We are a consumer toy brand and want a palm-sized drone for first-time indoor pilots, made for us under contract.
The product is a mini ducted quadcopter; our existing remote and charging lead go in the same box.

1. Volume is 200,000 a year over all colours.
2. Ready to fly, it fits a tray pocket 115 x 115 mm and 45 mm deep, and weighs under 40 g.
3. It hovers for 6 minutes on a charge.
4. It flies from our four-channel 2.4 GHz remote at up to 30 m indoors, holds itself level, and does a flip at the press of a button.
5. The battery comes out for charging without tools. Our USB lead charges one 3.7 V lithium polymer cell through a BT2.0 two-pin connector.
6. Fingers must not meet a spinning blade from the side. The toy must pass EN 71-1 and ASTM F963.
7. It takes a thumb pressing down with 30 N on top of the body or on the cockpit.
8. A blocked rotor, a lost signal or a flat battery stops the motors before anything overheats.
9. Owners replace propellers at home without tools, and can tell which one goes where.
10. It looks like a small armoured spaceship, teal with a dark cockpit. These two colours must not wear off. Lights tell front from back.
11. It is used in dry, heated rooms, with household dust.

The maker will be a contract toy manufacturer with metal pressing and turning, plastics moulding, a toolroom, printing and painting, electronics assembly and packing, and the usual trade suppliers of batteries, fasteners, motors, wire and connectors.

---

**What six minutes of hover asks of the rotors**

I budget 30 g, but a first sum of the pieces, with a 220 mAh cell, comes nearer 34 g: four motors take 11.6 g and the cell 6.1 g. I first size the lift on 34 g, so each rotor carries 0.034 x 9.81 / 4 = 0.083 N in a hover. For a flip I want a full thrust of at least twice the weight.

A 38 mm propeller sweeps 0.00113 m², so its ideal hover power is 0.083^1.5 / √(2 x 1.2 x 0.00113) = 0.46 W. At half that efficiency the shaft needs 0.9 W. At about 17,000 rpm that is 0.5 mN m. I estimate 1.8 A from the cell for all four.

A 220 mAh cell then lasts 0.22 / 1.8 h = 7.3 minutes, but only 5.9 on 80 % of its capacity, which is all I count on. At the brief's full 40 g the current would rise by (40/34)^1.5 to 2.3 A, and the same cell would last 5.7 minutes even if emptied. Low mass therefore matters more than the limit suggests.

Six minutes at 40 g on 80 % of the capacity take 2.3 x 0.1 / 0.8 = 0.29 Ah, so I choose a 300 mAh cell. It adds about 6.1 x 0.08 / 0.22 = 2.2 g and brings the sum to 36 g. The hover current is then 1.8 x (36/34)^1.5 = 2.0 A, and 80 % of the cell lasts 0.24 / 2.0 h = 7.2 minutes.

**Rotor size: 102 mm across, not 115**

The rotors stand 57 mm apart, in ducts 45 mm across the lip. This leaves 12 mm between lips for the body and makes the craft 102 mm square.

Filling the 115 mm pocket would allow 51.5 mm lips and 44.5 mm propellers. Hover power would fall by about 15 %, but the speed would fall by 27 %, so the torque at 34 g would rise from 0.5 to 0.59 mN m. A small direct-drive motor is short of exactly that. Gears would cure it, at the price of four gear pairs and their shafts in the airflow.

**Four brushed motors, direct drive**

I choose a bought 7 x 16 mm coreless motor with a 0.8 mm shaft: 45,000 rpm free, 3.0 mN m stalled. At 25,000 rpm it gives 3.0 x (1 − 25/45) = 1.3 mN m, and the propeller takes 0.5 x (25/17)² = 1.1 mN m. Lift there is about 0.18 N a rotor, or 0.72 N against a weight of 0.35 N: 2.0 times. The motor's two sintered bushes carry thrust and side load.

The hover torque, 0.53 mN m at 36 g, lies above the motor's 0.39 mN m rating. This isn't settled: the winding's temperature over a full flight must be worked out, or a motor rated for that torque found. A 3 s limit on full throttle isn't in the firmware yet and must be added.

**One moulding carries everything**

Separate ducts screwed to a centre would need at least eight screws in walls about 1 mm thick, and the rotor axes would depend on those joints. One polypropylene frame holds the ducts, motor tubes, feet, battery cradle and board posts. PP is light and tough, and it bends well enough for a moulded spring.

- **Ducts** have 0.7 mm walls and reach from 19 to 30 mm above the floor. The blades turn inside that height, with 0.7 mm between tip and bore.
- **Three struts** hold each motor tube. The two outer ones are 3 mm wide and cored from below.
- **Motor seats** have four ribs that stand 6.8 mm across and grip the 7.0 mm can; the bore around them clears it. The motor stands on a web in a U-shaped stirrup, which is also the foot.

At this volume the frame is injection moulded. Every opening can be shaped from above or below, so two mould halves form it without slides.

**The cell slides in under the board**

A cell above the board would push the body up, since only 4.2 mm lie between the board and the cockpit's flange, and charging would mean opening the body. So the 30 x 17 x 9 mm cell lies in a cradle below and leaves to the rear. It is 2.5 mm thicker than a 220 mAh cell, and the cradle takes this up downward, where it still clears the ground by 8.1 mm.

The cradle's roof strap sits over a gap between its floor straps, which keeps it mouldable in two halves. A tongue in the floor, 9.6 mm long and thinning from 1.7 to 0.8 mm, has a 1.2 mm barb behind the cell. I estimate that it lets go at 5 N.

**Keeping leads off the blades and current off the plug**

Each motor's leads leave through the open side of the stirrup, clip into a hook, and run in a channel under the inboard strut to a keyed socket beneath the board. The supply leads are pinched in slots in the tail wall and loop down to the cell's plug.

The board is 0.8 mm FR-4, shaped to fit between the ducts, and held by two pins and two screws. A 30 mm antenna wire, close to the 31 mm quarter wave, lies back through a fork into the canopy's spine. Blue lamps in front and red ones behind show the heading.

Four stalled motors would draw 4 x 4.26 = 17 A at a steady 3.7 V, over the BT2.0 plug's 15 A burst. The firmware therefore holds a stalled motor to half duty at most and pulses the diagonals in turn: two at a time draw 8.5 A, within the plug's 9 A. A full cell's 4.2 V could make that 9.7 A, which only the burst rating covers. If a rotor stays blocked for 0.2 s, all four motors are switched off.

**A spaceship in two colours**

Paint on a one-piece body would wear at the cockpit, where thumbs land. I mould canopy and cockpit separately in coloured ABS.

The canopy is a 1 mm shell scalloped round the ducts. Two side tabs snap over 1.6 mm pegs that engage by 0.5 mm. Bending a tab by 0.47 mm at 6.6 mm from its root strains it by 1.5 x 1 x 0.47 / 6.6² = 1.6 %. A peg through the tab's full thickness would double that.

A cross rib takes a thumb's push out to the side walls of the frame, where two teeth in funnels also locate the canopy lengthwise.

The cockpit goes in from below, so its flange is hidden. Three heat-staked pins hold it. With 30 N on its crest the rear pins take 11 N each, or 7 MPa over 1.4 mm.

**Propellers an owner can change**

The propellers are moulded in nylon, four-bladed, and pressed on the shaft by three flats in a blind bore. I estimate that they pull off at 15 to 27 N, while the motor's seat holds 24 to 57 N over the same range of friction. A tight propeller could thus lift a loosely held motor, so its grip must be eased until it always comes off below 24 N. Clockwise propellers have raised dots under two blades, and their ducts have one under the wire hook.

**Order of assembly and service**

1. Drop each motor's plug through its tube and press the motor down.
2. Lay in the board with its supply leads and drive two screws.
3. Solder the antenna and press it into its fork.
4. Clip in the motor leads and plug them in from below.
5. Press on the propellers.
6. Stake the cockpit into the canopy, and snap the canopy on.
7. Slide in the cell and connect it.

Propeller and cell are meant to come off by hand.

**Check against the brief**

1. 200,000 a year: suited, as every plastic piece is moulded; cavities and cycle times are to be worked out.
2. Pocket: met, 102 x 102 x 39 mm. Mass: met by calculation, 30 g budgeted and about 36 g summed; to be weighed.
3. Hover: met by calculation, 7.2 minutes on 80 % of the 300 mAh cell; to be tested. At 40 g it isn't shown, since 0.24 / 2.3 h = 6.3 minutes counts the motors alone; the board's and lamps' current must be added. A 220 mAh cell would last only 5.9 minutes on 80 %.
4. Range, levelling and flip: to be tested. Thrust is 0.72 / (0.036 x 9.81) = 2.0 times the weight by calculation, just what I want for a flip, so the mass must not grow. The radio must match the remote's protocol, which the buyer has yet to give.
5. Cell out without tools, BT2.0 connector: met; the pull of about 5 N is to be tested.
6. Blades from the side: met; the duct walls, 19 to 30 mm up, cover the blades' whole height. Both toy standards: to be tested.
7. 30 N thumb: the cockpit's pins hold, with 30 / 1.54 = 19 MPa even if one takes it all, against about 40 MPa for ABS; its flange, the canopy and the frame are to be tested.
8. Motor stops: provided in firmware; to be tested.
9. Propellers: marked; pull-off force to be lowered and tested.
10. Colours moulded through: met. The lamps sit under the canopy and shine out through the translucent frame; how well they show is to be tested.
11. Dry rooms: suited. The motors are unsealed, so dust is to be tested.

Weak spots:

- The motors hover above their rated torque, which will shorten their life. The choice of motor is therefore still open.
- The ducts are open above and below, so a finger can still reach in from there. This hazard stays open: the brief rules out contact from the side only, but guards may prove necessary, and would cost thrust that the flip needs. The toy tests must cover both openings, and the manual must tell owners to keep fingers out and to unplug the cell before changing a propeller.
- There is no switch, and the red lamps drain a cell that is left plugged in. The supply needs one before release.
- If all four rotors jam at full throttle, the cell's voltage sags and an estimated 12 A flows until the next current reading. That is within the plug's burst rating but above its continuous one.

design.py (build123d, millimetres) builds the pieces and their assembly, and ends with product, the parts list, where each made piece names the folder of its shop programs. Its other words: bodies: what moves as one, the first standing still; joins: how the copies of a body hold; joints: a tree, each at 0 in the pose drawn; cables: drawn only; order: each copy with the way it comes from, and how far; show: about six seconds of the product at work; set: formed after fitting; yearly: how many are made in a year; spec: the ratings, loads, sizes and flows of such a product; drives: what moves each axis; balances: it walks, flies, swims or balances. Part 1 of 2:

FILE: design.py
"""Mini ducted toy quadcopter. The nose points to -x, the craft's left side to -y, the feet stand on z = 0.

The remote and the USB charger are units in housings of their own and are left out.
"""

from functools import cache
from math import atan2, cos, degrees, radians, sin, sqrt, tan

from build123d import *


# Airframe
SPAN, RIM_Z = 102, 30
DUCT_R = 22.5
AXIS = SPAN / 2 - DUCT_R  # the four rotor axes stand at x, y = +-AXIS
# name, side of the frame in x and y, sense seen from above (1: anticlockwise)
ROTORS = [("front left", -1, -1, 1), ("front right", -1, 1, -1), ("rear right", 1, 1, 1), ("rear left", 1, -1, -1)]
DRAFT = 1
LIP_Z, FLARE_Z, SKIRT_Z = 29.4, 25.5, 19  # duct: widest line, start of the bell mouth, lower edge
THROAT_R, DUCT_WALL = 19.6, 0.7
STRUT_ANGLES, STRUT_W, STRUT_H, ROOT_R, BLEND = (90, -30), 3, 2.3, 0.6, 0.7
GROOVE_W, GROOVE_H = 1.3, 1.5  # the two outer struts are cored from below
ARM_ANGLE, ARM_W, ARM_H = 210, 4, 3  # the inboard strut, which carries the leads
CHANNEL_W, CHANNEL_H = 2.3, 2.1
BOX_END, BOX_W, BOX_H, BOX_WALL = 10.4, 4.4, 3.6, 0.9  # wire box
BAR_AT, BAR_W, BAR_Z, BAR_T = 8.1, 1.6, 17.2, 0.9
HOOK_L, NIB_W, NIB_H = 3.1, 0.7, 0.4  # the bar is open at one side, so that leads with a plug on them clip in
TUBE_R, TUBE_TOP, COLLAR_Z = 4.65, 22.9, 13
STIRRUP_ANGLE, STIRRUP_W, STIRRUP_R, STIRRUP_WALL, STIRRUP_DRAFT = 135, 4.9, 4.2, 1, 1.5
LEDGE_R, LEDGE_W, KEEL_Z = 2, 1.3, 3  # the web in the stirrup that the motor stands on
RIB_ANGLE, RIB_R, MOTOR_GRIP, BORE_PLAY = 51, 0.6, 0.2, 0.15  # four straight crush ribs, close beside the stirrup's legs, grip the can; the bore clears it
DOT_D, DOT_H = 0.7, 0.3  # raised dots under the clockwise propellers and under the wire hooks of their ducts
LEAD_IN = 0.3

# Links between the ducts, battery cradle and board posts
WELL_X, SIDE_LINK_L, ARCH_ANGLE = 22, 24, 82.5
DECK_Z = 23.8  # top of the cradle and the outer side links, and axis of the canopy pegs
LINK_T, CROSS_T, LINK_DRAFT, GUSSET_R = 1, 1.4, 0.6, 22.8  # side links, bulkheads and the rear post's link; nose and tail link
NOSE_LINK_X, TAIL_LINK_X, TAIL_LINK_Z, BULKHEAD_X, SIDE_LINK_YS = -29.7, 23.4, 20.5, 14.3, (20.2, 24.7)  # the outer side links centre the canopy by its tabs
BROW_Z, BROW_GAP, BROW_T = 27.6, 3.4, 0.3  # a raised band on the nose link, on each side of the canopy's point
NOTCH_H, NOTCH_PLAY, NOTCH_LEAD = 1.8, 0.1, 1.1  # a funnel in each inner side link draws the canopy to its place along the craft
RELIEF_W, RELIEF_H, RELIEF_FLARE = 0.9, 1.4, 4  # slots, open above, that pinch the supply leads and the antenna
HORN_W, HORN_TOP = 3.2, 32  # the fork on the tail link that holds the antenna
CRADLE_L, CRADLE_W, CRADLE_Z, CRADLE_WALL = 29.6, 19.8, 8.1, 0.8
BAY_FLOOR, BAY_ROOF, STRAP_T, RAMP_L, RAMP_ANGLE = 9.8, 19, 0.9, 0.9, 30
STRAP_W, FLOOR_FROM, FLOOR_TO, KEEPER_FROM = 7, 6, 10.5, 12.1  # roof strap in the middle, a floor strap on each side of it, two roof ledges at the mouth
TONGUE_ROOT, TONGUE_TIP, TONGUE_W, TONGUE_TIP_T, TONGUE_SLIT = 8.5, 18.1, 9.6, 0.8, 1  # the floor's spring tongue
BARB_X, BARB_W, BARB_H, BARB_ANGLE, BARB_LAND = 15.25, 8.6, 1.2, 55, 0.4  # its barb is drawn 0.2 into the cell's rear edge, presses it forward and up, and lets go at a pull of 5 N
POST_XS, POST_D, POST_Z, PILOT_D = (-15.8, 20), 3, 19.4, 1.1
PIN_Y, PIN_BOSS_D, PIN_BOSS_Z, PIN_D, PIN_H = 10.5, 2.6, 22, 1.4, 1.4
PEG_D, PEG_RAMP, PEG_RAMP_ANGLE, LUG_W, LUG_H = 1.6, 0.5, 55, 4, 1.6
PEG_TIP = 25.7  # ends inside the tab's hole, since the tab can't bend over a longer peg

# Motor, a 716 coreless can
MOTOR_D, MOTOR_L, MOTOR_Z, SHAFT_D, SHAFT_OUT = 7, 16, 6.5, 0.8, 7
CAN_WALL, END_CAP_H, BUSH_D, BUSH_H, MAGNET_D, MAGNET_Z = 0.3, 2, 2.2, 0.4, 4.6, 4.2
CUP_D, CUP_WALL, CUP_TOP, COMMUTATOR_Z, COMMUTATOR_H, SHAFT_PLAY = 5.9, 0.4, 14.5, 2.2, 1.6, 0.03
VOLTS, MOTOR_STALL_A, START_DUTY = 3.7, 4.26, 0.5  # a motor that doesn't turn yet is pulsed at START_DUTY at most

# Propeller, about the underside of its hub
PROP_Z, PROP_R, BLADES, BETWEEN_BLADES = 23.7, 19, 4, 55
HUB_R, HUB_H, HUB_HOLE_D = 4.1, 5.3, 1.1
HUB_WALL, HUB_CORE_H, HUB_BOSS_D, HUB_STOP_T = 0.75, 8.3, 2.4, 0.8
BORE_D, PROP_GRIP, BORE_MOUTH_D, BORE_LEAD = 0.95, 0.03, 1.2, 1.8  # three flats bite the shaft by PROP_GRIP, so that the propeller pulls off before its motor lifts
BORE_DEPTH = MOTOR_Z + MOTOR_L + SHAFT_OUT - PROP_Z
BLADE_EDGE, BLADE_T = 0.6, 0.7  # the least that nylon fills
# radius; leading edge across and high; trailing edge across and high; camber
BLADE_ROWS = [(2, 2.1, 5.6, -1.6, 0.7, 0.4), (6.3, 4.2, 5.8, -1.95, 1, 0.7), (10.5, 4.3, 5.1, -2.2, 1.5, 0.65), (14.6, 3.4, 4.1, -2.45, 1.8, 0.45), (19.2, 1.9, 3.2, -2.7, 2, 0.25)]

# Canopy; outlines are halves on the +y side, from nose to tail
WALL, CANOPY_DRAFT, SCALLOP_R = 1, 2, 23.5
ARM_Y, ARM_TOP, PANEL_TOP, HULL_BASE = 26, 32.4, 31.7, 28
PLAN = [(-32, 0), (-29.9, 6), (-12, ARM_Y), (12, ARM_Y), (31.8, 6), (34.6, 0)]
# x, height of the crown, half width at HULL_BASE
HULL_ROWS = [(-33, 31.7, 12), (-28, 33, 10.2), (-24, 33.9, 10), (-19, 34.6, 12), (-13, 35.1, 16.5), (-5, 35.2, 18.2), (5, 34.4, 15.8), (13, 34.1, 15.3), (22, 33.7, 14.5), (28, 33.1, 13.7), (35.5, 31.7, 12)]
ARM_FROM, ARM_TO = -15, 17
PANEL, PANEL_R, PANEL_BEVEL = [(-0.5, 9), (-3.6, 13.5), (-3.6, 18.6), (9, 24.7), (20, 24.7), (20, 9)], 3, 35
ARMOUR = [(-5, 0), (-5, 6.1), (-2.3, 11.4), (4, 11), (9.3, 10.1), (13.6, 6.5), (0.6, 1.7), (0.6, 0)]
ARMOUR_TOP = 38.8
ARMOUR_FACETS = [((-4.9, 6.1, 36), 0.095, 0.43), ((1.1, 5.5, 35.7), 0.11, 0.8)]  # a point, fall along x, fall along y
WINDOW, WINDOW_Z = [(-7, 0), (-7, 4.2), (-4.9, 6.2), (1.3, 5.6), (-3.2, 2.4), (-1.3, 2), (-1.3, 0)], 40
# x, half width and height of the ridge, half width at LIP_Z
SPINE = [(-2, 1.9, 39, 8.6), (36.3, 0.8, 34.4, 3.6)]
SPINE_ROOM = [(-2.6, 1.4, 38, 7.5), (35.3, 0.4, 33.3, 2.6)]
TAIL_FROM, TAIL_RISE = 25, 6
BRACE_X, BRACE_T, BRACE_W = 3.3, 0.9, 43  # a rib behind the cockpit that carries the thumb's push out to the inner side links
TOOTH_W = 2.6  # the rib's ends go down into the links' funnels
HORN_PLAY = 0.4  # a second rib, parted for the antenna's fork, shuts the supply leads into their slots
TAB_Z, TAB_HOLE_D, TAB_LEAD = 21.8, 2, 0.4
VENT_X, VENT_L, VENT_W, VENT_SWEEP, VENT_TOP, VENT_DEPTH = -29.3, 5.4, 4.4, 0.9, 34.5, 0.35
SLOTS, SLOT_X, SLOT_PITCH, SLOT_L, SLOT_W = 3, -28.7, 1.45, 0.7, 3.8

# Cockpit, half of a body of revolution about a line along x at COCKPIT_Z
COCKPIT_Z, COCKPIT_PLAY = 31.2, 0.2
COCKPIT_NOSE_X, COCKPIT_WAIST_X, COCKPIT_TAIL_X, COCKPIT_R, COCKPIT_CURVE = -16.7, -6, 2.5, 6.7, 40
COCKPIT_AXIS = Axis((0, 0, COCKPIT_Z), (1, 0, 0))
STAKES, STAKE_D, STAKE_BOSS_D, STAKE_HEAD_D, STAKE_HEAD_H = [(-23.4, 0), (0, 8), (0, -8)], 1.4, 2.3, 2.7, 0.6
SILL_L = 21  # two ribs run from the canopy's front rib into the walls of its nose, stiffen the window's corners and bed the flange
FLANGE, FLANGE_R, FLANGE_T, FLANGE_HOLE_D = [(-25.3, 1.7), (-17, 5.9), (-0.8, 9.9), (COCKPIT_TAIL_X, 9.9)], 1, 1.2, 1.65  # round the dome's foot

# Flight board
BOARD_Z, BOARD_T, BOARD_NOSE, BOARD_TAIL, BOARD_Y, BOARD_SCALLOP_R, BOARD_CORNER_R = 25, 0.8, -23.4, 22.2, 17, 23.4, 1
SCREW_D, SCREW_L, SCREW_HEAD_D, SCREW_HEAD_H, SCREW_HOLE_D, PIN_HOLE_D = 1.4, 5, 2.7, 1.15, 1.8, 1.7
HEADER_AT, SUPPLY_PAD, ANTENNA_PAD = (4.3, 14.8), (19.3, 3.5), (4.6, 2.6)
MOTOR_DRILL, SUPPLY_DRILL, ANTENNA_DRILL = 0.5, 1, 0.7
MOTOR_LEAD_D, MOTOR_LEAD_BEND, SUPPLY_LEAD_D, SUPPLY_RUN_Z, LOOP_SLACK = 0.7, 2.4, 1.1, 28.7, 5
ANTENNA_D, ANTENNA_CORE_D, ANTENNA_BARE, ANTENNA_Z, ANTENNA_BEND_R, ANTENNA_RUN = 1.1, 0.5, 2, 31.2, 3.3, 22  # a quarter wave at 2.4 GHz
ANTENNA_ANGLE = degrees(atan2(-ANTENNA_PAD[1], TAIL_LINK_X - ANTENNA_PAD[0]))

# Motor sockets under the board and their plugs, Molex PicoBlade
HEADER_L, HEADER_W, HEADER_H, HEADER_ROW, HEADER_PITCH, HEADER_PIN_D, HEADER_TAIL, MATED_H = 4.25, 3.2, 4.2, 1.15, 1.25, 0.32, 2.3, 5.7
NOSE_L, NOSE_W, NOSE_H, NOSE_KEY_L, NOSE_KEY_W = 3.1, 1.5, 2.5, 1.6, 0.7

# Cell and plug
CELL_L, CELL_W, CELL_H, CELL_EDGE_R, CELL_X = 30, 17, 9, 1.5, -13.75
SOCKET_L, SOCKET_W, SOCKET_H, CONTACT_PITCH, CONTACT_D, CONTACT_L = 4.5, 4.6, 3.4, 2, 1, 3.4
HEAD_L, PLUG_L, PLUG_W, PLUG_H, KEY_W, KEY_H = 1.2, 7, 5.9, 4.8, 1, 0.7

UP = (Align.CENTER, Align.CENTER, Align.MIN)
DOWN = (Align.CENTER, Align.CENTER, Align.MAX)
FAR = 2 * SPAN


def lean(height, angle=DRAFT):
    """How far a drafted wall moves over this height."""
    return height * tan(radians(angle))


def symmetric(half):
    """A whole outline, anticlockwise, from its half on the +y side."""
    return [(x, -y) for x, y in half] + [(x, y) for x, y in reversed(half) if y]


def everywhere(part):
    """A part that is drawn about one rotor axis, at all four."""
    corner = part.moved(Location((AXIS, AXIS)))
    pair = [corner, corner.mirror(Plane.YZ)]
    return pair + [one.mirror(Plane.XZ) for one in pair]


# ---------------------------------------------------------------- frame


@cache
def duct_body(inset=0.0):
    """The duct as a full bell; with the wall as inset, its bore."""
    skirt = THROAT_R + DUCT_WALL - inset
    waist = skirt + lean(FLARE_Z - SKIRT_Z)
    with BuildPart() as bell:
        with BuildSketch(Plane.XZ):
            with BuildLine():
                Polyline((0, RIM_Z), (0, SKIRT_Z), (skirt, SKIRT_Z), (waist, FLARE_Z))
                if inset:
                    mouth = TangentArc((waist, FLARE_Z), (DUCT_R - inset, RIM_Z), tangent=(lean(1), 1))
                    Line(mouth @ 1, (0, RIM_Z))
                else:
                    TangentArc((waist, FLARE_Z), (DUCT_R, LIP_Z), tangent=(lean(1), 1))
                    Polyline((DUCT_R, LIP_Z), (DUCT_R - lean(RIM_Z - LIP_Z, 3 * DRAFT), RIM_Z), (0, RIM_Z))
            make_face()
        revolve(axis=Axis.Z)
    return bell.part


@cache
def stirrup_outline(inset=0.0):
    """The U of the foot, drawn out across its plane."""
    with BuildPart() as outline:
        with BuildSketch(Plane.XZ.rotated((0, 0, STIRRUP_ANGLE))):
            with Locations((0, inset)):
                RectangleRounded(2 * (TUBE_R + 0.1 - inset), 2 * RIM_Z, STIRRUP_R - inset, align=(Align.CENTER, Align.MIN))
        extrude(amount=2 * TUBE_R, both=True)
    return outline.part


@cache
def tube_body():
    """Motor tube and stirrup before they are bored."""
    with BuildPart() as tube:
        with BuildSketch(Plane.XY.offset(COLLAR_Z)):
            Rectangle(4 * TUBE_R, STIRRUP_W, rotation=STIRRUP_ANGLE)
        extrude(amount=-COLLAR_Z - 1, taper=STIRRUP_DRAFT)
        add(stirrup_outline(), mode=Mode.INTERSECT)
        with Locations((0, 0, COLLAR_Z)):
            Cylinder(2 * TUBE_R, TUBE_TOP - COLLAR_Z, align=UP)
        with BuildSketch(Plane.XZ):
            Polygon((0, -1), (TUBE_R - lean(SKIRT_Z + 1, LINK_DRAFT), -1), (TUBE_R, SKIRT_Z), (TUBE_R - lean(RIM_Z - SKIRT_Z), RIM_Z), (0, RIM_Z), align=None)
        revolve(axis=Axis.Z, mode=Mode.INTERSECT)
    return tube.part


@cache
def motor_seat():
    """The drafted bore with its lead-in, less the ribs that grip the can and the notched web that it stands on."""
    foot, mouth = ((MOTOR_D + BORE_PLAY) / 2 + lean(z - MOTOR_Z, LINK_DRAFT) for z in (0, TUBE_TOP))
    crest, rib_top = (MOTOR_D - MOTOR_GRIP) / 2, TUBE_TOP - LEAD_IN
    with BuildPart() as rib:
        with BuildSketch(Plane.XZ):
            Polygon((0, 0), (RIB_R, 0), (RIB_R, rib_top - 2 * LEAD_IN), (RIB_R / 3, rib_top), (0, rib_top), align=None)
        revolve(axis=Axis.Z)
    with BuildPart() as web:
        with BuildSketch():
            Rectangle(2 * TUBE_R, LEDGE_W + 2 * lean(MOTOR_Z), rotation=STIRRUP_ANGLE)
        extrude(amount=MOTOR_Z, taper=DRAFT)
        # the notch for the motor's leads
        with BuildSketch(Plane.XZ.rotated((0, 0, STIRRUP_ANGLE))) as notch:
            with Locations((0, KEEL_Z)):
                Trapezoid(2 * LEDGE_R, MOTOR_Z - KEEL_Z, 90 - DRAFT, rotation=180, align=(Align.CENTER, Align.MAX))
            fillet(notch.vertices().group_by(Axis.Y)[0], LEDGE_R / 2)
        extrude(amount=TUBE_R, both=True, mode=Mode.SUBTRACT)
    with BuildPart() as seat:
        with BuildSketch(Plane.XZ):
            Polygon((0, 0), (foot, 0), (mouth, rib_top), (mouth + LEAD_IN, TUBE_TOP), (0, TUBE_TOP), align=None)
        revolve(axis=Axis.Z)
        add(stirrup_outline(STIRRUP_WALL), mode=Mode.INTERSECT)
        add(web.part, mode=Mode.SUBTRACT)
        for side in (-1, 1):
            with PolarLocations(crest + RIB_R, 2, STIRRUP_ANGLE + side * RIB_ANGLE):
                add(rib.part, mode=Mode.SUBTRACT)
    return seat.part


@cache
def lead_channel():
    """The way for the motor leads under the inboard strut and through the duct's skirt."""
    start, end = BOX_END - BOX_WALL - 0.3, DUCT_R
    with BuildPart() as channel:
        with BuildSketch(Plane.XY.offset(SKIRT_Z)):
            with PolarLocations((start + end) / 2, 1, ARM_ANGLE):
                Rectangle(end - start, CHANNEL_W)
        extrude(amount=CHANNEL_H, taper=3 * DRAFT)
    return channel.part


@cache
def strut_grooves():
    """The hollows under the outer struts, from the tube to the duct's wall."""
    with BuildPart() as grooves:
        with BuildSketch(Plane.XY.offset(SKIRT_Z)):
            for angle in STRUT_ANGLES:
                with PolarLocations((TUBE_R + THROAT_R) / 2, 1, angle):
                    SlotOverall(THROAT_R - TUBE_R - ROOT_R / 2, GROOVE_W)
        extrude(amount=GROOVE_H, taper=2 * DRAFT)
    return grooves.part


@cache
def box_window():
    """The opening of the wire box, down to its bar."""
    with BuildPart() as window:
        with BuildSketch(Plane.XY.offset(SKIRT_Z + BOX_H)):
            Rectangle(BOX_END - BOX_WALL, BOX_W - 2 * BOX_WALL, rotation=ARM_ANGLE, align=(Align.MIN, Align.CENTER))
        extrude(amount=BAR_Z + BAR_T - SKIRT_Z - BOX_H, taper=DRAFT)
    return window.part


def strut(angle, width, height):
    """A bar from the rotor axis to the duct, whose top sweeps up into the tube and whose top and flanks blend into the duct's wall."""
    inner, outer, end = TUBE_R - DUCT_WALL / 4, THROAT_R + DUCT_WALL / 4, THROAT_R + DUCT_WALL / 2
    with BuildPart() as bar:
        with BuildSketch(Plane.XY.offset(SKIRT_Z).rotated((0, 0, angle))) as plan:
            Polygon(*symmetric([(0, width / 2), (end - 1.5 * BLEND, width / 2), (end - BLEND / 2, width / 2 + BLEND), (end, width / 2 + BLEND)]), align=None)
            fillet(plan.vertices().group_by(Axis.X)[1], 2 * BLEND)
        extrude(amount=height + ROOT_R, taper=2 * DRAFT)
        with BuildSketch(Plane.XZ):
            with Locations((inner, SKIRT_Z + height)):
                RectangleRounded(outer - inner, RIM_Z, ROOT_R + DUCT_WALL / 4, align=(Align.MIN, Align.MIN))
        revolve(axis=Axis.Z, mode=Mode.SUBTRACT)
    return bar.part


@cache
def pod():
    """One duct with its three struts, wire box, motor tube and foot."""
    floor = Plane.XY.offset(SKIRT_Z)
    with BuildPart() as part:
        add([strut(angle, STRUT_W, STRUT_H) for angle in STRUT_ANGLES])
        add(strut(ARM_ANGLE, ARM_W, ARM_H))
        # wire box, open above, with a hook under it that keeps the leads up
        with BuildSketch(floor):
            Rectangle(BOX_END, BOX_W, rotation=ARM_ANGLE, align=(Align.MIN, Align.CENTER))
        extrude(amount=BOX_H, taper=DRAFT)
        with BuildSketch(floor.rotated((0, 0, ARM_ANGLE))):
            with Locations((BAR_AT, -BOX_W / 2)):
                Rectangle(BAR_W, HOOK_L, align=(Align.CENTER, Align.MIN))
        extrude(amount=BAR_Z - SKIRT_Z, taper=DRAFT)
        add(box_window(), mode=Mode.SUBTRACT)
        with BuildSketch(Plane.XY.offset(BAR_Z + BAR_T).rotated((0, 0, ARM_ANGLE))):
            with Locations((BAR_AT, HOOK_L - BOX_W / 2 - lean(BAR_T))):
                Rectangle(BAR_W - 2 * lean(BAR_T), NIB_W, align=(Align.CENTER, Align.MAX))
        extrude(amount=NIB_H, taper=DRAFT)
        add(duct_body() - duct_body(DUCT_WALL))
        add(tube_body())
        add([motor_seat(), lead_channel(), strut_grooves()], mode=Mode.SUBTRACT)
    return part.part


@cache
def well():
    """The room over the deck between the ducts. What it leaves of a bulkhead or an outer side link is a gusset under the bell mouth."""
    with BuildPart() as room:
        with BuildSketch(Plane.XY.offset(RIM_Z)):
            Rectangle(2 * WELL_X, 2 * AXIS + 1)
        extrude(amount=DECK_Z - RIM_Z, taper=3 * DRAFT)
        with Locations((0, 0, DECK_Z)), GridLocations(2 * AXIS, 2 * AXIS, 2, 2):
            Cone(GUSSET_R + lean(RIM_Z - DECK_Z, 3 * DRAFT), GUSSET_R, RIM_Z - DECK_Z, align=UP, mode=Mode.SUBTRACT)
        # the inner side links keep their full height, and carry the middle of the canopy
        with BuildSketch(Plane.YZ):
            with Locations((0, DECK_Z)), GridLocations(2 * SIDE_LINK_YS[0], 0, 2, 1):
                Trapezoid(3 * LINK_T, RIM_Z - DECK_Z, 90 - 3 * DRAFT, align=(Align.CENTER, Align.MIN))
        extrude(amount=WELL_X, both=True, mode=Mode.SUBTRACT)
    return room.part


def pinch_slot(top):
    """A slot across the tail link's width that narrows downward, with a lead-in at its mouth."""
    foot, neck = RELIEF_W / 2 - lean(RELIEF_H / 2, RELIEF_FLARE), RELIEF_W / 2 + lean(RELIEF_H / 2 - LEAD_IN, RELIEF_FLARE)
    with BuildPart() as slot:
        with BuildSketch(Plane.YZ):
            Polygon((foot, top - RELIEF_H), (neck, top - LEAD_IN), (neck + LEAD_IN, top), (-neck - LEAD_IN, top), (-neck, top - LEAD_IN), (-foot, top - RELIEF_H), align=None)
        extrude(amount=CROSS_T, both=True)
    return slot.part


@cache
def link_notches():
    """The slots for the supply leads in the tail link, and the funnels for the canopy's teeth in the inner side links."""
    half, floor = BRACE_T / 2 + NOTCH_PLAY, LIP_Z - NOTCH_H
    flank = [(half - lean(NOTCH_H - NOTCH_LEAD), floor), (half, LIP_Z - NOTCH_LEAD), (half + NOTCH_LEAD, LIP_Z)]
    with BuildPart() as notches:
        with BuildSketch(Plane.XZ.offset(-SIDE_LINK_YS[0])):
            with Locations((BRACE_X, 0)):
                Polygon(*flank, *[(-x, z) for x, z in reversed(flank)], align=None)
        extrude(amount=2 * LINK_T, both=True)
        with Locations((TAIL_LINK_X, SUPPLY_PAD[1])):
            add(pinch_slot(LIP_Z))
        mirror(about=Plane.XZ)
    return notches.part


@cache
def links():
    """The walls that tie the ducts to each other and to the cradle."""
    top = Plane.XY.offset(LIP_Z)
    across = [(NOSE_LINK_X, CROSS_T, DECK_Z), (-BULKHEAD_X, LINK_T, SKIRT_Z), (BULKHEAD_X, LINK_T, SKIRT_Z), (POST_XS[1], LINK_T, POST_Z), (TAIL_LINK_X, CROSS_T, TAIL_LINK_Z)]
    with BuildPart() as walls:
        for x, thickness, bottom in across:
            with BuildSketch(top):
                with Locations((x, 0)):
                    Rectangle(thickness, 2 * AXIS)
            extrude(amount=bottom - LIP_Z, taper=LINK_DRAFT)
        with BuildSketch(top):
            for y in SIDE_LINK_YS:
                with Locations((0, y), (0, -y)):
                    Rectangle(SIDE_LINK_L, LINK_T)
        extrude(amount=SKIRT_Z - LIP_Z, taper=LINK_DRAFT)
        with BuildSketch(top):
            with Locations((NOSE_LINK_X - CROSS_T / 2, 0)), GridLocations(0, AXIS / 2 + BROW_GAP, 1, 2):
                Rectangle(2 * BROW_T, AXIS / 2)
        extrude(amount=BROW_Z - LIP_Z, taper=DRAFT)
        add([well(), link_notches(), *everywhere(duct_body(DUCT_WALL / 2))], mode=Mode.SUBTRACT)
        # the antenna's fork
        with BuildSketch(top):
            with Locations((TAIL_LINK_X, 0)):
                Rectangle(CROSS_T, HORN_W)
        extrude(amount=HORN_TOP - LIP_Z, taper=2 * DRAFT)
        with Locations(Location((TAIL_LINK_X, 0), ANTENNA_ANGLE)):
            add(pinch_slot(HORN_TOP), mode=Mode.SUBTRACT)
    return walls.part


@cache
def bay():
    """The inside of the cradle as it is open from above: down to the roof strap and the two roof ledges, elsewhere down to the floor and its tongue."""
    length, width, height = CRADLE_L - 2 * CRADLE_WALL, CRADLE_W - 2 * CRADLE_WALL, BAY_ROOF + STRAP_T - CRADLE_Z
    slant, deck = lean(height, 3 * DRAFT), Plane.XY.offset(DECK_Z)
    with BuildPart() as room:
        with BuildSketch(deck):
            Rectangle(length, width)
        extrude(amount=BAY_FLOOR - DECK_Z, taper=DRAFT)
        with BuildSketch(Plane.XZ):
            with Locations((0, CRADLE_Z)):
                Trapezoid(STRAP_W + 2 * slant, height, 90 - 3 * DRAFT, align=(Align.CENTER, Align.MIN))
            with Locations((KEEPER_FROM - slant, CRADLE_Z)):
                Trapezoid(STRAP_W, height, 90 - 3 * DRAFT, align=(Align.MIN, Align.MIN))
        extrude(amount=width, both=True, mode=Mode.SUBTRACT)
        with BuildSketch(deck):
            with Locations((TONGUE_ROOT, 0)):
                Rectangle(TONGUE_TIP - TONGUE_ROOT + LEAD_IN, TONGUE_W + TONGUE_SLIT, align=(Align.MIN, Align.CENTER))
        extrude(amount=BAY_FLOOR - DECK_Z, taper=DRAFT)
    return room.part


@cache
def cradle():
    """An open cage for the cell: two side walls with an arch, a front wall, floor and roof straps, and a spring tongue whose barb keeps the cell in."""
    height, crest = BAY_ROOF - CRADLE_Z, BARB_X + lean(BARB_H, 90 - BARB_ANGLE)
    foot = (Align.CENTER, Align.MIN)
    with BuildPart() as cage:
        with BuildSketch(Plane.XY.offset(DECK_Z)):
            Rectangle(CRADLE_L, CRADLE_W)
        extrude(amount=CRADLE_Z - DECK_Z, taper=DRAFT)
        add(bay(), mode=Mode.SUBTRACT)
        # side arches, the mouth at the rear, and ramps that lead the cell under the ledges and the roof strap
        with BuildSketch(Plane.XZ):
            with Locations((0, CRADLE_Z)):
                Trapezoid(2 * FLOOR_FROM, height, ARCH_ANGLE, align=foot)
            with Locations((FLOOR_TO + CRADLE_W, CRADLE_Z)):
                Trapezoid(2 * CRADLE_W, height, ARCH_ANGLE, align=foot)
            with Locations((STRAP_W / 2 + 0.1, BAY_ROOF), (CRADLE_L / 2, BAY_ROOF)):
                Polygon((-RAMP_L, 0), (RAMP_L, 0), (0, lean(RAMP_L, RAMP_ANGLE)), align=None)
        extrude(amount=CRADLE_W, both=True, mode=Mode.SUBTRACT)
        # the front floor strap is cored from below
        with BuildSketch(Plane.XY.offset(CRADLE_Z)):
            with Locations((-FLOOR_FROM - CRADLE_WALL, 0)):
                RectangleRounded(CRADLE_L / 2 - FLOOR_FROM - 2.5 * CRADLE_WALL, CRADLE_W - 3 * CRADLE_WALL, LEAD_IN, align=(Align.MAX, Align.CENTER))
        extrude(amount=BAY_FLOOR - CRADLE_Z - CRADLE_WALL, taper=DRAFT, mode=Mode.SUBTRACT)
        # the tongue, freed from the rear floor strap by two round-ended slits; it thins toward its tip, so that it bends evenly
        with BuildSketch(Plane.XY.offset(CRADLE_Z)):
            with Locations((TONGUE_ROOT, 0)):
                Rectangle(TONGUE_TIP - TONGUE_ROOT, TONGUE_W + 2 * TONGUE_SLIT, align=(Align.MIN, Align.CENTER))
                with GridLocations(0, TONGUE_W + TONGUE_SLIT, 1, 2):
                    Circle(TONGUE_SLIT / 2)
        extrude(amount=BAY_FLOOR - CRADLE_Z, mode=Mode.SUBTRACT)
        with BuildSketch(Plane.XZ):
            Polygon((TONGUE_ROOT, CRADLE_Z), (TONGUE_TIP, BAY_FLOOR - TONGUE_TIP_T), (TONGUE_TIP, BAY_FLOOR), (TONGUE_ROOT, BAY_FLOOR), align=None)
        extrude(amount=TONGUE_W / 2, both=True)
        with BuildSketch(Plane.XZ) as barb:
            Polygon((BARB_X, BAY_FLOOR), (TONGUE_TIP, BAY_FLOOR), (crest + BARB_LAND, BAY_FLOOR + BARB_H), (crest, BAY_FLOOR + BARB_H), align=None)
            fillet(barb.vertices().group_by(Axis.Y)[-1], LEAD_IN)
        extrude(amount=BARB_W / 2, both=True)
    return cage.part


def make_frame():
    deck = Plane.XY.offset(DECK_Z)
    link_y, pilot_depth = SIDE_LINK_YS[1], BOARD_Z - POST_Z
    with BuildPart() as frame:
        # the bulkheads stop at the cradle's sides
        add(links())
        with BuildSketch(deck):
            Rectangle(CRADLE_L, CRADLE_W - CRADLE_WALL)
        extrude(amount=-DECK_Z, mode=Mode.SUBTRACT)
        add([cradle(), *everywhere(pod())])
        # dots under the hooks of the two clockwise ducts
        hook = Vector(AXIS, AXIS) + Vector(BAR_AT, (HOOK_L - BOX_W) / 2).rotate(Axis.Z, ARM_ANGLE)
        with Locations([(sx * hook.X, sy * hook.Y, BAR_Z) for _, sx, sy, sense in ROTORS if sense < 0]):
            Cylinder(DOT_D / 2, DOT_H, align=DOWN)
        # two screw posts and two locating pins for the board
        for places, diameter, bottom in (([(x, 0) for x in POST_XS], POST_D, POST_Z), ([(0, PIN_Y), (0, -PIN_Y)], PIN_BOSS_D, PIN_BOSS_Z)):
            with BuildSketch(deck) as bosses:
                with Locations(*places):
                    Circle(diameter / 2)
            extrude(amount=BOARD_Z - DECK_Z, taper=DRAFT)
            extrude(bosses.sketch, amount=bottom - DECK_Z, taper=DRAFT)
        with Locations((0, PIN_Y, BOARD_Z), (0, -PIN_Y, BOARD_Z)):
            Cylinder(PIN_D / 2, PIN_H, align=UP)
        chamfer(frame.edges().filter_by_position(Axis.Z, BOARD_Z + PIN_H - 0.01, BOARD_Z + PIN_H + 0.01), LEAD_IN)
        with Locations([(x, 0, BOARD_Z) for x in POST_XS]):
            Cone(PILOT_D / 2 - lean(pilot_depth / 2, LINK_DRAFT), PILOT_D / 2 + lean(pilot_depth / 2, LINK_DRAFT), pilot_depth, align=DOWN, mode=Mode.SUBTRACT)
            Cone(PILOT_D / 2 - LEAD_IN, PILOT_D / 2 + LEAD_IN, 2 * LEAD_IN, align=DOWN, mode=Mode.SUBTRACT)
        # canopy pegs on their lugs, ramped on top
        with BuildPart() as pegs:
            with BuildSketch(deck):
                with Locations((0, link_y)):
                    Rectangle(LUG_W, LINK_T - 2 * lean(LIP_Z - DECK_Z, LINK_DRAFT))
            extrude(amount=LUG_H, taper=DRAFT)
            with BuildSketch(Plane.XZ.offset(-link_y)):
                with Locations((0, DECK_Z)):
                    Circle(PEG_D / 2)
            extrude(amount=link_y - PEG_TIP)
            with Locations(Location((0, PEG_TIP - PEG_RAMP, DECK_Z + PEG_D / 2), (-PEG_RAMP_ANGLE, 0, 0))):
                Box(PEG_D + 1, PEG_D + 1, PEG_D, align=UP, mode=Mode.SUBTRACT)
            mirror(about=Plane.XZ)
    return frame.part


# ---------------------------------------------------------------- propellers


def blade_middle(lead, lead_z, trail, trail_z, camber):
    """The middle of a section's camber line, across and high, and how much longer the chord is than its plan."""
    slant = Vector(lead - trail, lead_z - trail_z).length / (lead - trail)
    return (lead + trail) / 2, (lead_z + trail_z) / 2 + camber * slant, slant


def blade_section(radius, lead, lead_z, trail, trail_z, camber):
    """A cambered blade section with a land at each edge, on a plane square to the blade."""
    across, high, slant = blade_middle(lead, lead_z, trail, trail_z, camber)
    edge, middle = BLADE_EDGE * slant / 2, BLADE_T * slant / 2
    with BuildSketch(Plane.YZ.offset(radius)) as section:
        with BuildLine():
            back, face = (Bezier((trail, trail_z + side * edge), (across, high + camber * slant + side * (2 * middle - edge)), (lead, lead_z + side * edge)) for side in (1, -1))
            Line(back @ 0, face @ 0)
            Line(back @ 1, face @ 1)
        make_face()
    return section.sketch


@cache
def hub_core():
    """The ring-shaped hollow under the dome."""
    inside, boss = HUB_R - HUB_WALL, HUB_BOSS_D / 2
    with BuildPart() as hollow:
        with BuildSketch(Plane.XZ):
            with BuildLine():
                flank = Polyline((boss + lean(HUB_CORE_H), HUB_CORE_H), (boss, 0), (inside, 0), (inside - lean(HUB_H), HUB_H))
                TangentArc(flank @ 1, flank @ 0, tangent=(-lean(1), 1))
            make_face()
        revolve(axis=Axis.Z)
    return hollow.part


def make_propeller_ccw():
    crest, dimple = (SHAFT_D - PROP_GRIP) / 2, HUB_H + HUB_R - BORE_DEPTH - HUB_STOP_T
    with BuildPart() as blade:
        loft([blade_section(*row) for row in BLADE_ROWS])
        Cylinder(PROP_R, FAR, mode=Mode.INTERSECT)
    with BuildPart() as propeller:
        with BuildSketch(Plane.XZ.rotated((0, 0, BETWEEN_BLADES))):
            with BuildLine():
                flank = Polyline((0, HUB_H + HUB_R), (0, 0), (HUB_R, 0), (HUB_R, HUB_H))
                TangentArc(flank @ 1, flank @ 0, tangent=(0, 1))
            make_face()
        revolve(axis=Axis.Z)
        with PolarLocations(0, BLADES):
            add(blade.part)
        add(hub_core(), mode=Mode.SUBTRACT)
        # blind shaft bore with its lead-in; its floor stops on the shaft's end and keeps the hub off the motor
        with BuildSketch():
            Circle(BORE_D / 2)
            RegularPolygon(crest, 3, major_radius=False, mode=Mode.INTERSECT)
        extrude(amount=BORE_DEPTH, mode=Mode.SUBTRACT)
        Cone(BORE_MOUTH_D / 2, crest - PROP_GRIP / 2, BORE_LEAD, align=UP, mode=Mode.SUBTRACT)
        # the hole in the dome
        with Locations((0, 0, HUB_H + HUB_R)):
            Cone(HUB_HOLE_D / 2, HUB_HOLE_D / 2 + lean(dimple), dimple, align=DOWN, mode=Mode.SUBTRACT)
    return propeller.part


def make_propeller_cw():
    across, high, _ = blade_middle(*BLADE_ROWS[1][1:])
    with BuildPart() as propeller:
        add(make_propeller_ccw())
        # a dot under two opposite blades
        with PolarLocations(0, 2), Locations((BLADE_ROWS[1][0], across, high)):
            Cylinder(DOT_D / 2, BLADE_T + DOT_H, align=DOWN)
        mirror(about=Plane.XZ, mode=Mode.REPLACE)
    return propeller.part


# ---------------------------------------------------------------- canopy and cockpit


def drafted(outline, inset, bottom, top, taper):
    """An upright prism on a plan outline, moved in by inset."""
    with BuildPart() as prism:
        with BuildSketch(Plane.XY.offset(bottom)):
            Polygon(*outline, align=None)
            if inset:
                offset(amount=-inset, kind=Kind.INTERSECTION)
        extrude(amount=top - bottom, taper=taper)
    return prism.part


@cache
def hull(sink=0.0):
    """The crowned back of the canopy, lowered by sink."""
    base = HULL_BASE - sink
    with BuildPart() as back:
        for x, crown, half in HULL_ROWS:
            with BuildSketch(Plane.YZ.offset(x)):
                with BuildLine():
                    arch = Bezier((-half, base), (0, 2 * (crown - sink) - base), (half, base))
                    Line(arch @ 1, arch @ 0)
                make_face()
        loft()
    return back.part


@cache
def arms(inset=0.0):
    """The flat deck that runs out between the ducts, with a sunk panel on each side."""
    with BuildPart() as deck:
        with Locations(((ARM_FROM + ARM_TO) / 2, 0, HULL_BASE - 2 * inset)):
            Box(ARM_TO - ARM_FROM, 2 * AXIS, ARM_TOP - HULL_BASE + inset, align=UP)
        with BuildSketch(Plane.XY.offset(ARM_TOP - inset)) as panels:
            Polygon(*reversed(PANEL), align=None)
            fillet(panels.vertices().group_by(Axis.X)[0], PANEL_R)
            if inset:
                offset(amount=inset / 3)
            mirror(about=Plane.XZ)
        extrude(amount=PANEL_TOP - ARM_TOP, dir=(0, 0, 1), taper=PANEL_BEVEL, mode=Mode.SUBTRACT)
    return deck.part


@cache
def armour(inset=0.0):
    """The two shoulder plates, each of two facets, which climb to the spine."""
    outline = symmetric(ARMOUR)
    with BuildPart() as plates:
        for (x, y, z), fall_x, fall_y in ARMOUR_FACETS:
            with BuildPart():
                add(drafted(outline, inset, HULL_BASE, ARMOUR_TOP - inset, CANOPY_DRAFT))
                for side in (1, -1):
                    split(bisect_by=Plane((x, side * y, z), z_dir=(fall_x, side * fall_y, 1)).offset(-inset), keep=Keep.BOTTOM)
        split(bisect_by=spine_ridge().offset(-inset), keep=Keep.BOTTOM)
    return plates.part


def spine_ridge():
    (x0, _, z0, _), (x1, _, z1, _) = SPINE
    return Plane((x0, 0, z0), z_dir=(z0 - z1, 0, x1 - x0))


def spine(rows):
    with BuildPart() as fin:
        for x, ridge, top, foot in rows:
            with BuildSketch(Plane.YZ.offset(x)):
                Polygon((-foot, HULL_BASE), (foot, HULL_BASE), (foot, LIP_Z), (ridge, top), (-ridge, top), (-foot, LIP_Z), align=None)
        loft(ruled=True)
    return fin.part


def scallops(inset=0.0):
    """The four drafted rounds that the canopy leaves free for the ducts."""
    radius, reach = SCALLOP_R + inset, WINDOW_Z - LIP_Z
    with BuildPart() as rounds:
        with Locations((0, 0, LIP_Z)), GridLocations(2 * AXIS, 2 * AXIS, 2, 2):
            Cone(radius - lean(reach, CANOPY_DRAFT), radius + lean(reach, CANOPY_DRAFT), 2 * reach)
    return rounds.part


@cache
def canopy_body(inset=0.0):
    """The canopy as one full solid; with the wall as inset, the room inside it."""
    bottom = LIP_Z - WALL
    with BuildPart() as body:
        add([hull(1.1 * inset), arms(inset)])
        add(drafted(symmetric(PLAN), inset - lean(WALL, CANOPY_DRAFT), bottom, WINDOW_Z, CANOPY_DRAFT), mode=Mode.INTERSECT)
        add([spine(SPINE_ROOM if inset else SPINE), armour(inset)])
        add(scallops(inset), mode=Mode.SUBTRACT)
    return body.part


@cache
def under_canopy():
    """All that lies below the canopy's edge, which rises toward the tail."""
    with BuildPart() as below:
        with BuildSketch(Plane.XZ):
            Polygon((-SPAN, 0), (SPAN, 0), (SPAN, LIP_Z + lean(SPAN - TAIL_FROM, TAIL_RISE)), (TAIL_FROM, LIP_Z), (-SPAN, LIP_Z), align=None)
        extrude(amount=SPAN, both=True)
    return below.part


def cockpit_profile(grow=0.0):
    """The half section of the cockpit's egg, larger all round by grow: a round nose that runs into one long arc."""
    nose, centre = Vector(COCKPIT_NOSE_X, 0), Vector(COCKPIT_WAIST_X, COCKPIT_R - COCKPIT_CURVE)
    nose_r, outward = COCKPIT_CURVE - (nose - centre).length + grow, (nose - centre).normalized()
    tail = COCKPIT_TAIL_X + abs(grow)
    rear = (tail, centre.Y + sqrt((COCKPIT_CURVE + grow) ** 2 - (tail - centre.X) ** 2))
    with BuildSketch(Plane.XY.offset(COCKPIT_Z)) as profile:
        with BuildLine():
            tip = RadiusArc((nose.X - nose_r, 0), nose + outward * nose_r, nose_r)
            TangentArc(tip @ 1, rear, tangent=tip % 1)
            Polyline(rear, (tail, 0), tip @ 0)
        make_face()
    return profile.sketch


@cache
def cockpit_seat():
    """The room that the cockpit takes in the canopy."""
    with BuildPart() as seat:
        revolve(cockpit_profile(COCKPIT_PLAY), axis=COCKPIT_AXIS, revolution_arc=180)
    return seat.part


# the inner face of a side tab in y and z, from its root down to its lead-in
TAB_FOOT = ARM_Y - WALL + lean(LIP_Z - TAB_Z - TAB_LEAD, CANOPY_DRAFT)
TAB_INSIDE = [(ARM_Y - WALL, LIP_Z), (TAB_FOOT, TAB_Z + TAB_LEAD), (TAB_FOOT + TAB_LEAD, TAB_Z)]


def chevron(apex, length, width):
    """The outline of a vent that points to the tail."""
    sweep = VENT_SWEEP * width / VENT_W
    return symmetric([(apex, 0), (apex - sweep, width / 2), (apex - sweep + length, width / 2), (apex + length, 0)])


@cache
def canopy_shell():
    """The canopy as it is moulded, less the three pins that are staked over the cockpit's flange."""
    with BuildPart() as ribs:
        with BuildSketch(Plane.XZ):
            with Locations((BRACE_X, HULL_BASE), (TAIL_LINK_X, HULL_BASE)):
                Trapezoid(BRACE_T + 2 * lean(WINDOW_Z - LIP_Z, LINK_DRAFT), WINDOW_Z - HULL_BASE, 90 - LINK_DRAFT, rotation=180, align=(Align.CENTER, Align.MAX))
        extrude(amount=BRACE_W / 2, both=True)
        with BuildSketch(Plane.XY.offset(HULL_BASE)):
            with Locations((TAIL_LINK_X, 0)):
                Rectangle(4 * BRACE_T, HORN_W + 2 * HORN_PLAY)
        extrude(amount=WINDOW_Z - HULL_BASE, taper=DRAFT, mode=Mode.SUBTRACT)
    with BuildPart() as canopy:
        add(canopy_body())
        add(canopy_body(WALL) - ribs.part, mode=Mode.SUBTRACT)
        add(under_canopy(), mode=Mode.SUBTRACT)
        # teeth at the ends of the front rib
        with BuildPart() as teeth:
            with BuildSketch(Plane.XY.offset(LIP_Z)):
                with Locations((BRACE_X, 0)), GridLocations(0, BRACE_W - TOOTH_W, 1, 2):
                    Rectangle(BRACE_T, TOOTH_W)
            extrude(amount=-NOTCH_H, taper=LINK_DRAFT)
            chamfer(teeth.edges().group_by(Axis.Z)[0].filter_by(Axis.Y), LEAD_IN / 2)
        # seat and window for the cockpit
        add(cockpit_seat(), mode=Mode.SUBTRACT)
        add(drafted(symmetric(WINDOW), 0, WINDOW_Z, COCKPIT_Z, DRAFT), mode=Mode.SUBTRACT)
        # sunk field in the nose, with three slots
        add(drafted(chevron(VENT_X, VENT_L, VENT_W), 0, VENT_TOP, COCKPIT_Z, DRAFT) - hull(VENT_DEPTH), mode=Mode.SUBTRACT)
        for k in range(SLOTS):
            add(drafted(chevron(SLOT_X + k * SLOT_PITCH, SLOT_L, SLOT_W), 0, VENT_TOP, LIP_Z + WALL, DRAFT), mode=Mode.SUBTRACT)
        # side tabs that snap over the frame's pegs
        with BuildPart():
            with BuildSketch(Plane.YZ):
                Polygon(*TAB_INSIDE, (ARM_Y + lean(LIP_Z - TAB_Z, CANOPY_DRAFT), TAB_Z), (ARM_Y, LIP_Z), align=None)
            extrude(amount=AXIS / 2, both=True)
            add(scallops(), mode=Mode.SUBTRACT)
            with Locations((0, 0, DECK_Z)):
                Cylinder(TAB_HOLE_D / 2, FAR, rotation=(90, 0, 0), mode=Mode.SUBTRACT)
            mirror(about=Plane.XZ)
        # sills and bosses that the cockpit's flange lies under
        with BuildPart():
            with BuildSketch(Plane.XY.offset(COCKPIT_Z)):
                with Locations([(BRACE_X, y) for _, y in STAKES if y]):
                    Rectangle(SILL_L, BRACE_T, align=(Align.MAX, Align.CENTER))
            extrude(amount=COCKPIT_R, taper=-DRAFT)
            with Locations([(x, y, COCKPIT_Z) for x, y in STAKES]):
                Cone(STAKE_BOSS_D / 2, STAKE_BOSS_D / 2 + lean(COCKPIT_R), COCKPIT_R, align=UP)
            add(hull(WALL / 2) + armour(WALL / 2), mode=Mode.INTERSECT)
            add(scallops(WALL / 2), mode=Mode.SUBTRACT)
    return canopy.part


def make_canopy():
    with BuildPart() as canopy:
        add(canopy_shell())
        with Locations([(x, y, COCKPIT_Z) for x, y in STAKES]):
            Cylinder(STAKE_D / 2, FLANGE_T, align=DOWN)
            with Locations((0, 0, -FLANGE_T)):
                Cylinder(STAKE_HEAD_D / 2, STAKE_HEAD_H, align=DOWN)
    return canopy.part


@cache
def cockpit_body(inset=0.0):
    """The dome as one full solid with a drafted rear face; with the wall as inset, the room inside it."""
    with BuildPart() as dome:
        revolve(cockpit_profile(-inset), axis=COCKPIT_AXIS, revolution_arc=180)
        split(bisect_by=Plane((COCKPIT_TAIL_X - 1.2 * inset - lean(FLANGE_T), 0, COCKPIT_Z), z_dir=(1, 0, lean(1))), keep=Keep.BOTTOM)
    return dome.part


def make_cockpit():
    with BuildPart() as cockpit:
        # the flange, staked at the nose and on both sides of the rear wall
        with BuildSketch(Plane.XY.offset(COCKPIT_Z)) as flange:
            Polygon(*symmetric(FLANGE), align=None)
            fillet(flange.vertices(), FLANGE_R)
        extrude(amount=-FLANGE_T, taper=DRAFT)
        extrude(cockpit_body(WALL).faces().filter_by(Plane.XY), amount=FLANGE_T, dir=(0, 0, -1), mode=Mode.SUBTRACT)
        with Locations([(x, y, COCKPIT_Z) for x, y in STAKES]):
            Hole(FLANGE_HOLE_D / 2, FLANGE_T)
        add(cockpit_body() - cockpit_body(WALL))
    return cockpit.part


# ---------------------------------------------------------------- electrics


def make_flight_board():
    with BuildPart() as board:
        with BuildSketch() as outline:
            with Locations((BOARD_NOSE, 0)):
                Rectangle(BOARD_TAIL - BOARD_NOSE, 2 * BOARD_Y, align=(Align.MIN, Align.CENTER))
            with GridLocations(2 * AXIS, 2 * AXIS, 2, 2):
                Circle(BOARD_SCALLOP_R, mode=Mode.SUBTRACT)
            fillet(outline.vertices(), BOARD_CORNER_R)
            with Locations([(x, 0) for x in POST_XS]):
                Circle(SCREW_HOLE_D / 2, mode=Mode.SUBTRACT)
            with GridLocations(0, 2 * PIN_Y, 1, 2):
                Circle(PIN_HOLE_D / 2, mode=Mode.SUBTRACT)
            # holes for the motor sockets, the supply leads and the antenna
            with GridLocations(2 * HEADER_AT[0], 2 * HEADER_AT[1], 2, 2), GridLocations(HEADER_PITCH, 0, 2, 1):
                Circle(MOTOR_DRILL / 2, mode=Mode.SUBTRACT)
            with Locations((SUPPLY_PAD[0], 0)), GridLocations(0, 2 * SUPPLY_PAD[1], 1, 2):
                Circle(SUPPLY_DRILL / 2, mode=Mode.SUBTRACT)
            with Locations(ANTENNA_PAD):
                Circle(ANTENNA_DRILL / 2, mode=Mode.SUBTRACT)
        extrude(amount=BOARD_T)
    return board.part


def make_antenna():
    """An insulated wire that stands in the board with its stripped end, and lies back through the tail link's fork into the canopy's spine."""
    top = ANTENNA_Z - BOARD_Z
    with BuildPart() as antenna:
        with BuildLine(Plane.XZ):
            FilletPolyline((0, ANTENNA_BARE), (0, top), (ANTENNA_BEND_R + ANTENNA_RUN, top), radius=ANTENNA_BEND_R)
        with BuildSketch(Plane.XY.offset(ANTENNA_BARE)):
            Circle(ANTENNA_D / 2)
        sweep()
        Cylinder(ANTENNA_CORE_D / 2, ANTENNA_BARE, align=UP)
    return antenna.part


def motor_plug_nose():
    """The section of a motor plug's nose, with the key that lets it in one way round only."""
    with BuildSketch() as section:
        Rectangle(NOSE_L, NOSE_W)
        with Locations((0, NOSE_W / 2)):
            Rectangle(NOSE_KEY_L, NOSE_KEY_W, align=(Align.CENTER, Align.MIN))
    return section.sketch


def make_motor_socket():
    """The upright two-pin header, about the middle of its pins on the board's face."""
    with BuildPart() as socket:
        with Locations((0, -HEADER_ROW)):
            Box(HEADER_L, HEADER_W, HEADER_H, align=(Align.CENTER, Align.MIN, Align.MIN))
        extrude(motor_plug_nose().moved(Location((0, 0, HEADER_H))), amount=NOSE_H, dir=(0, 0, -1), mode=Mode.SUBTRACT)
        with Locations((0, 0, -HEADER_TAIL)), GridLocations(HEADER_PITCH, 0, 2, 1):
            Cylinder(HEADER_PIN_D / 2, HEADER_TAIL + HEADER_H - 2 * LEAD_IN, align=UP)
    return socket.part


def make_motor_plug():
    """The plug on a motor's leads, about the same origin as its socket."""
    with BuildPart() as plug:
        extrude(motor_plug_nose().moved(Location((0, 0, HEADER_H))), amount=NOSE_H, dir=(0, 0, -1))
        chamfer(plug.edges().group_by(Axis.Z)[0], LEAD_IN)
        with Locations((0, -HEADER_ROW, HEADER_H)):
            Box(HEADER_L, HEADER_W, MATED_H - HEADER_H, align=(Align.CENTER, Align.MIN, Align.MIN))
        with Locations((0, 0, HEADER_H)), GridLocations(HEADER_PITCH, 0, 2, 1):
            Cylinder(HEADER_PIN_D / 2, NOSE_H, align=DOWN, mode=Mode.SUBTRACT)
    return plug.part


def make_motor_stator():
    """Steel can, brush cap and fixed magnet, with the sintered bushes that the shaft runs in."""
    can, bore = MOTOR_D / 2, (SHAFT_D + SHAFT_PLAY) / 2
    roof = MOTOR_L - CAN_WALL
    with BuildPart() as stator:
        with BuildSketch(Plane.XZ):
            Polygon((bore, 0), (can - LEAD_IN, 0), (can, LEAD_IN), (can, MOTOR_L - LEAD_IN), (can - LEAD_IN, MOTOR_L), (BUSH_D / 2, MOTOR_L), (BUSH_D / 2, MOTOR_L + BUSH_H), (bore, MOTOR_L + BUSH_H), align=None)
            Polygon((0, END_CAP_H), (can - CAN_WALL, END_CAP_H), (can - CAN_WALL, roof), (MAGNET_D / 2, roof), (MAGNET_D / 2, MAGNET_Z), (0, MAGNET_Z), align=None, mode=Mode.SUBTRACT)
        revolve(axis=Axis.Z)
    return stator.part


def make_motor_rotor():
    """Shaft, commutator disc and the self-supporting copper cup."""
    with BuildPart() as rotor:
        with Locations((0, 0, COMMUTATOR_Z)):
            Cylinder(CUP_D / 2, CUP_TOP - COMMUTATOR_Z, align=UP)
        with Locations((0, 0, COMMUTATOR_Z + COMMUTATOR_H)):
            Cylinder(CUP_D / 2 - CUP_WALL, CUP_TOP, align=UP, mode=Mode.SUBTRACT)
        with Locations((0, 0, MOTOR_L + SHAFT_OUT)):
            Cylinder(SHAFT_D / 2, MOTOR_L + SHAFT_OUT - END_CAP_H / 2, align=DOWN)
        chamfer(rotor.edges().sort_by(Axis.Z)[-1], 0.1)
    return rotor.part


def make_screw():
    with BuildPart() as screw:
        Cylinder(SCREW_HEAD_D / 2, SCREW_HEAD_H, align=UP)
        fillet(screw.edges().sort_by(Axis.Z)[-1], 0.5)
        with BuildSketch(Plane.XZ):
            Polygon((0, 0), (0, -SCREW_L), (0.15, -SCREW_L), (SCREW_D / 2, 0.8 * SCREW_D - SCREW_L), (SCREW_D / 2, 0), align=None)
        revolve(axis=Axis.Z)
        with BuildSketch(Plane.XY.offset(SCREW_HEAD_H)):
            Rectangle(SCREW_D, 0.35)
            Rectangle(0.35, SCREW_D)
        extrude(amount=-0.6, mode=Mode.SUBTRACT)
    return screw.part


def socket_section():
    """The socket's nose with its key."""
    with BuildSketch(Plane.YZ) as section:
        Rectangle(SOCKET_W, SOCKET_H)
        with Locations((0, SOCKET_H / 2)):
            Rectangle(KEY_W, KEY_H, align=(Align.CENTER, Align.MIN))
    return section.sketch

def make_cell():
    """The pouch, about the middle of its front end, with the protection head and its socket at the rear."""
    with BuildPart() as cell:
        Box(CELL_L, CELL_W, CELL_H, align=(Align.MIN, Align.CENTER, Align.CENTER))
        fillet(cell.edges(), CELL_EDGE_R)
        with Locations((CELL_L, 0, 0)):
            Box(HEAD_L, PLUG_W + 2, PLUG_H - 1, align=(Align.MIN, Align.CENTER, Align.CENTER))
        extrude(socket_section().moved(Location((CELL_L, 0, 0))), amount=HEAD_L + SOCKET_L, dir=(1, 0, 0))
        with Locations(Plane.YZ.offset(CELL_L + HEAD_L + SOCKET_L)), GridLocations(CONTACT_PITCH, 0, 2, 1):
            Hole(CONTACT_D / 2, SOCKET_L)
    return cell.part


def make_battery_plug():
    """The shrouded two-pin plug of the craft's lead, about its mouth."""
    with BuildPart() as plug:
        Box(PLUG_L, PLUG_W, PLUG_H, align=(Align.MIN, Align.CENTER, Align.CENTER))
        chamfer(plug.edges().group_by(Axis.X)[-1], LEAD_IN)
        extrude(socket_section(), amount=SOCKET_L, dir=(1, 0, 0), mode=Mode.SUBTRACT)
        with Locations(Plane.YZ.offset(SOCKET_L)), GridLocations(CONTACT_PITCH, 0, 2, 1):
            Cylinder(CONTACT_D / 2, CONTACT_L, align=DOWN)
    return plug.part


# ---------------------------------------------------------------- assembly

MANOEUVRES = [
    (0.7, (300, 300, 300, 300)),  # spool up
    (1.2, (800, 800, 800, 800)),  # climb
    (1, (500, 500, 800, 800)),  # fly forward
    (1, (800, 500, 500, 800)),  # roll to the right
    (1, (800, 500, 800, 500)),  # yaw
    (0.8, (350, 350, 350, 350)),  # land
]
CELL_Z = BAY_FLOOR + CELL_H / 2
PLUG_X = CELL_X + CELL_L + HEAD_L


def header_place(sx, sy):
    """A motor socket hangs under the board, with its first pin, the plus, toward the middle of the craft's length."""
    return Location((sx * HEADER_AT[0], sy * HEADER_AT[1], BOARD_Z), 90 + sx * 90) * Rotation(0, 180, 0)


def motor_lead(sx, sy, pole, colour):
    """From the brush cap out of the stirrup, up into the wire box, along the strut's channel, and in a loop from below into its plug."""
    ux, uy = cos(radians(ARM_ANGLE)), sin(radians(ARM_ANGLE))
    aside = (pole - 0.5) * (MOTOR_LEAD_D + 0.2)
    riser, run, bend, skirt = TUBE_R + MOTOR_LEAD_D, SKIRT_Z + CHANNEL_H / 2, MOTOR_LEAD_BEND, THROAT_R + DUCT_WALL
    inward, up, down = [sx * ux, sy * uy, 0], [0, 0, 1], [0, 0, -1]

    def at(out, z):
        return Vector(sx * (AXIS + out * ux - aside * uy), sy * (AXIS + out * uy + aside * ux), z)

    drop = at(skirt + bend, run - bend)
    rise = Vector(sx * (HEADER_AT[0] + (pole - 0.5) * HEADER_PITCH), sy * HEADER_AT[1], drop.Z)
    loop = (rise - drop) / 2
    way = [(at(riser - 2 * bend, MOTOR_Z), down), (at(riser - bend, MOTOR_Z - bend), inward), (at(riser, MOTOR_Z), up), (at(riser, run - bend), up),
           (at(riser + bend, run), inward), (at(skirt, run), inward), (drop, down), (drop + loop - Vector(0, 0, loop.length), loop.normalized()), (rise, up),
           ((rise.X, rise.Y, BOARD_Z - MATED_H), up)]
    return {"d": MOTOR_LEAD_D, "finish": f"{colour} plastic", "through": [["airframe", list(point), list(heading)] for point, heading in way]}


def supply_lead(side, colour):
    """From the board's top over the tail link, through its slot, and in a loop into the back of the plug."""
    x, y = SUPPLY_PAD
    back = PLUG_X + PLUG_L
    upper, lower = Vector(back, side * y, SUPPLY_RUN_Z), Vector(back, side * CONTACT_PITCH / 2, CELL_Z)
    slack, turn = Vector(LOOP_SLACK, 0, 0), (lower - upper) / 2
    way = [((x, side * y, BOARD_Z + BOARD_T), Vector(1, 0, 6).normalized()), ((TAIL_LINK_X - CROSS_T / 2, side * y, SUPPLY_RUN_Z), (1, 0, 0)), (upper + slack, (1, 0, 0)),
           (upper + slack + turn + Vector(turn.length, 0, 0), turn.normalized()), (lower + slack, (-1, 0, 0)), (lower, (-1, 0, 0))]
    return {"d": SUPPLY_LEAD_D, "finish": f"{colour} plastic", "through": [["airframe", list(point), list(heading)] for point, heading in way]}


def propeller_of(k):
    sense = ROTORS[k][3]
    return f"Propeller {'CCW' if sense > 0 else 'CW'}-{k // 2 + 1}"


def flight():
    angles, steps = [0] * len(ROTORS), []
    for seconds, speeds in MANOEUVRES:
        angles = [round(angle + seconds * speed) for angle, speed in zip(angles, speeds)]
        steps.append({"move": {f"{name} rotor": angle for (name, *_), angle in zip(ROTORS, angles)}, "seconds": seconds, "steady": True})
    return steps


if __name__ == "__main__":
    stator, rotor, screw = make_motor_stator(), make_motor_rotor(), make_screw()
    ccw, cw = make_propeller_ccw(), make_propeller_cw()
    socket, plug = make_motor_socket(), make_motor_plug()
    assembly = Compound(children=[
        Location() * make_frame(),  # Frame-1
        Location() * make_canopy(),  # Canopy-1
        Location() * make_cockpit(),  # Cockpit-1
        *[Location((sx * AXIS, sy * AXIS, MOTOR_Z)) * stator for _, sx, sy, _ in ROTORS],  # Motor stator
        *[Location((sx * AXIS, sy * AXIS, MOTOR_Z)) * rotor for _, sx, sy, _ in ROTORS],  # Motor rotor
        *[Location((sx * AXIS, sy * AXIS, PROP_Z)) * ccw for _, sx, sy, sense in ROTORS if sense > 0],  # Propeller CCW
        *[Location((sx * AXIS, sy * AXIS, PROP_Z)) * cw for _, sx, sy, sense in ROTORS if sense < 0],  # Propeller CW
        Location((0, 0, BOARD_Z)) * make_flight_board(),  # Flight board-1
        *[header_place(sx, sy) * socket for _, sx, sy, _ in ROTORS],  # Motor socket
        *[header_place(sx, sy) * plug for _, sx, sy, _ in ROTORS],  # Motor plug
        Location((*ANTENNA_PAD, BOARD_Z), ANTENNA_ANGLE) * make_antenna(),  # Antenna-1
        *[Location((x, 0, BOARD_Z + BOARD_T)) * screw for x in POST_XS],  # Board screw
        Location((CELL_X, 0, CELL_Z)) * make_cell(),  # Cell-1
        Location((PLUG_X, 0, CELL_Z)) * make_battery_plug(),  # Battery plug-1
    ])

MOTOR = f"coreless DC motor 716, 7 x 16 mm, {VOLTS} V, 45000 rpm, {MOTOR_STALL_A} A stalled"
product = {
    "name": "Mini ducted quadcopter",
    "yearly": 200000,
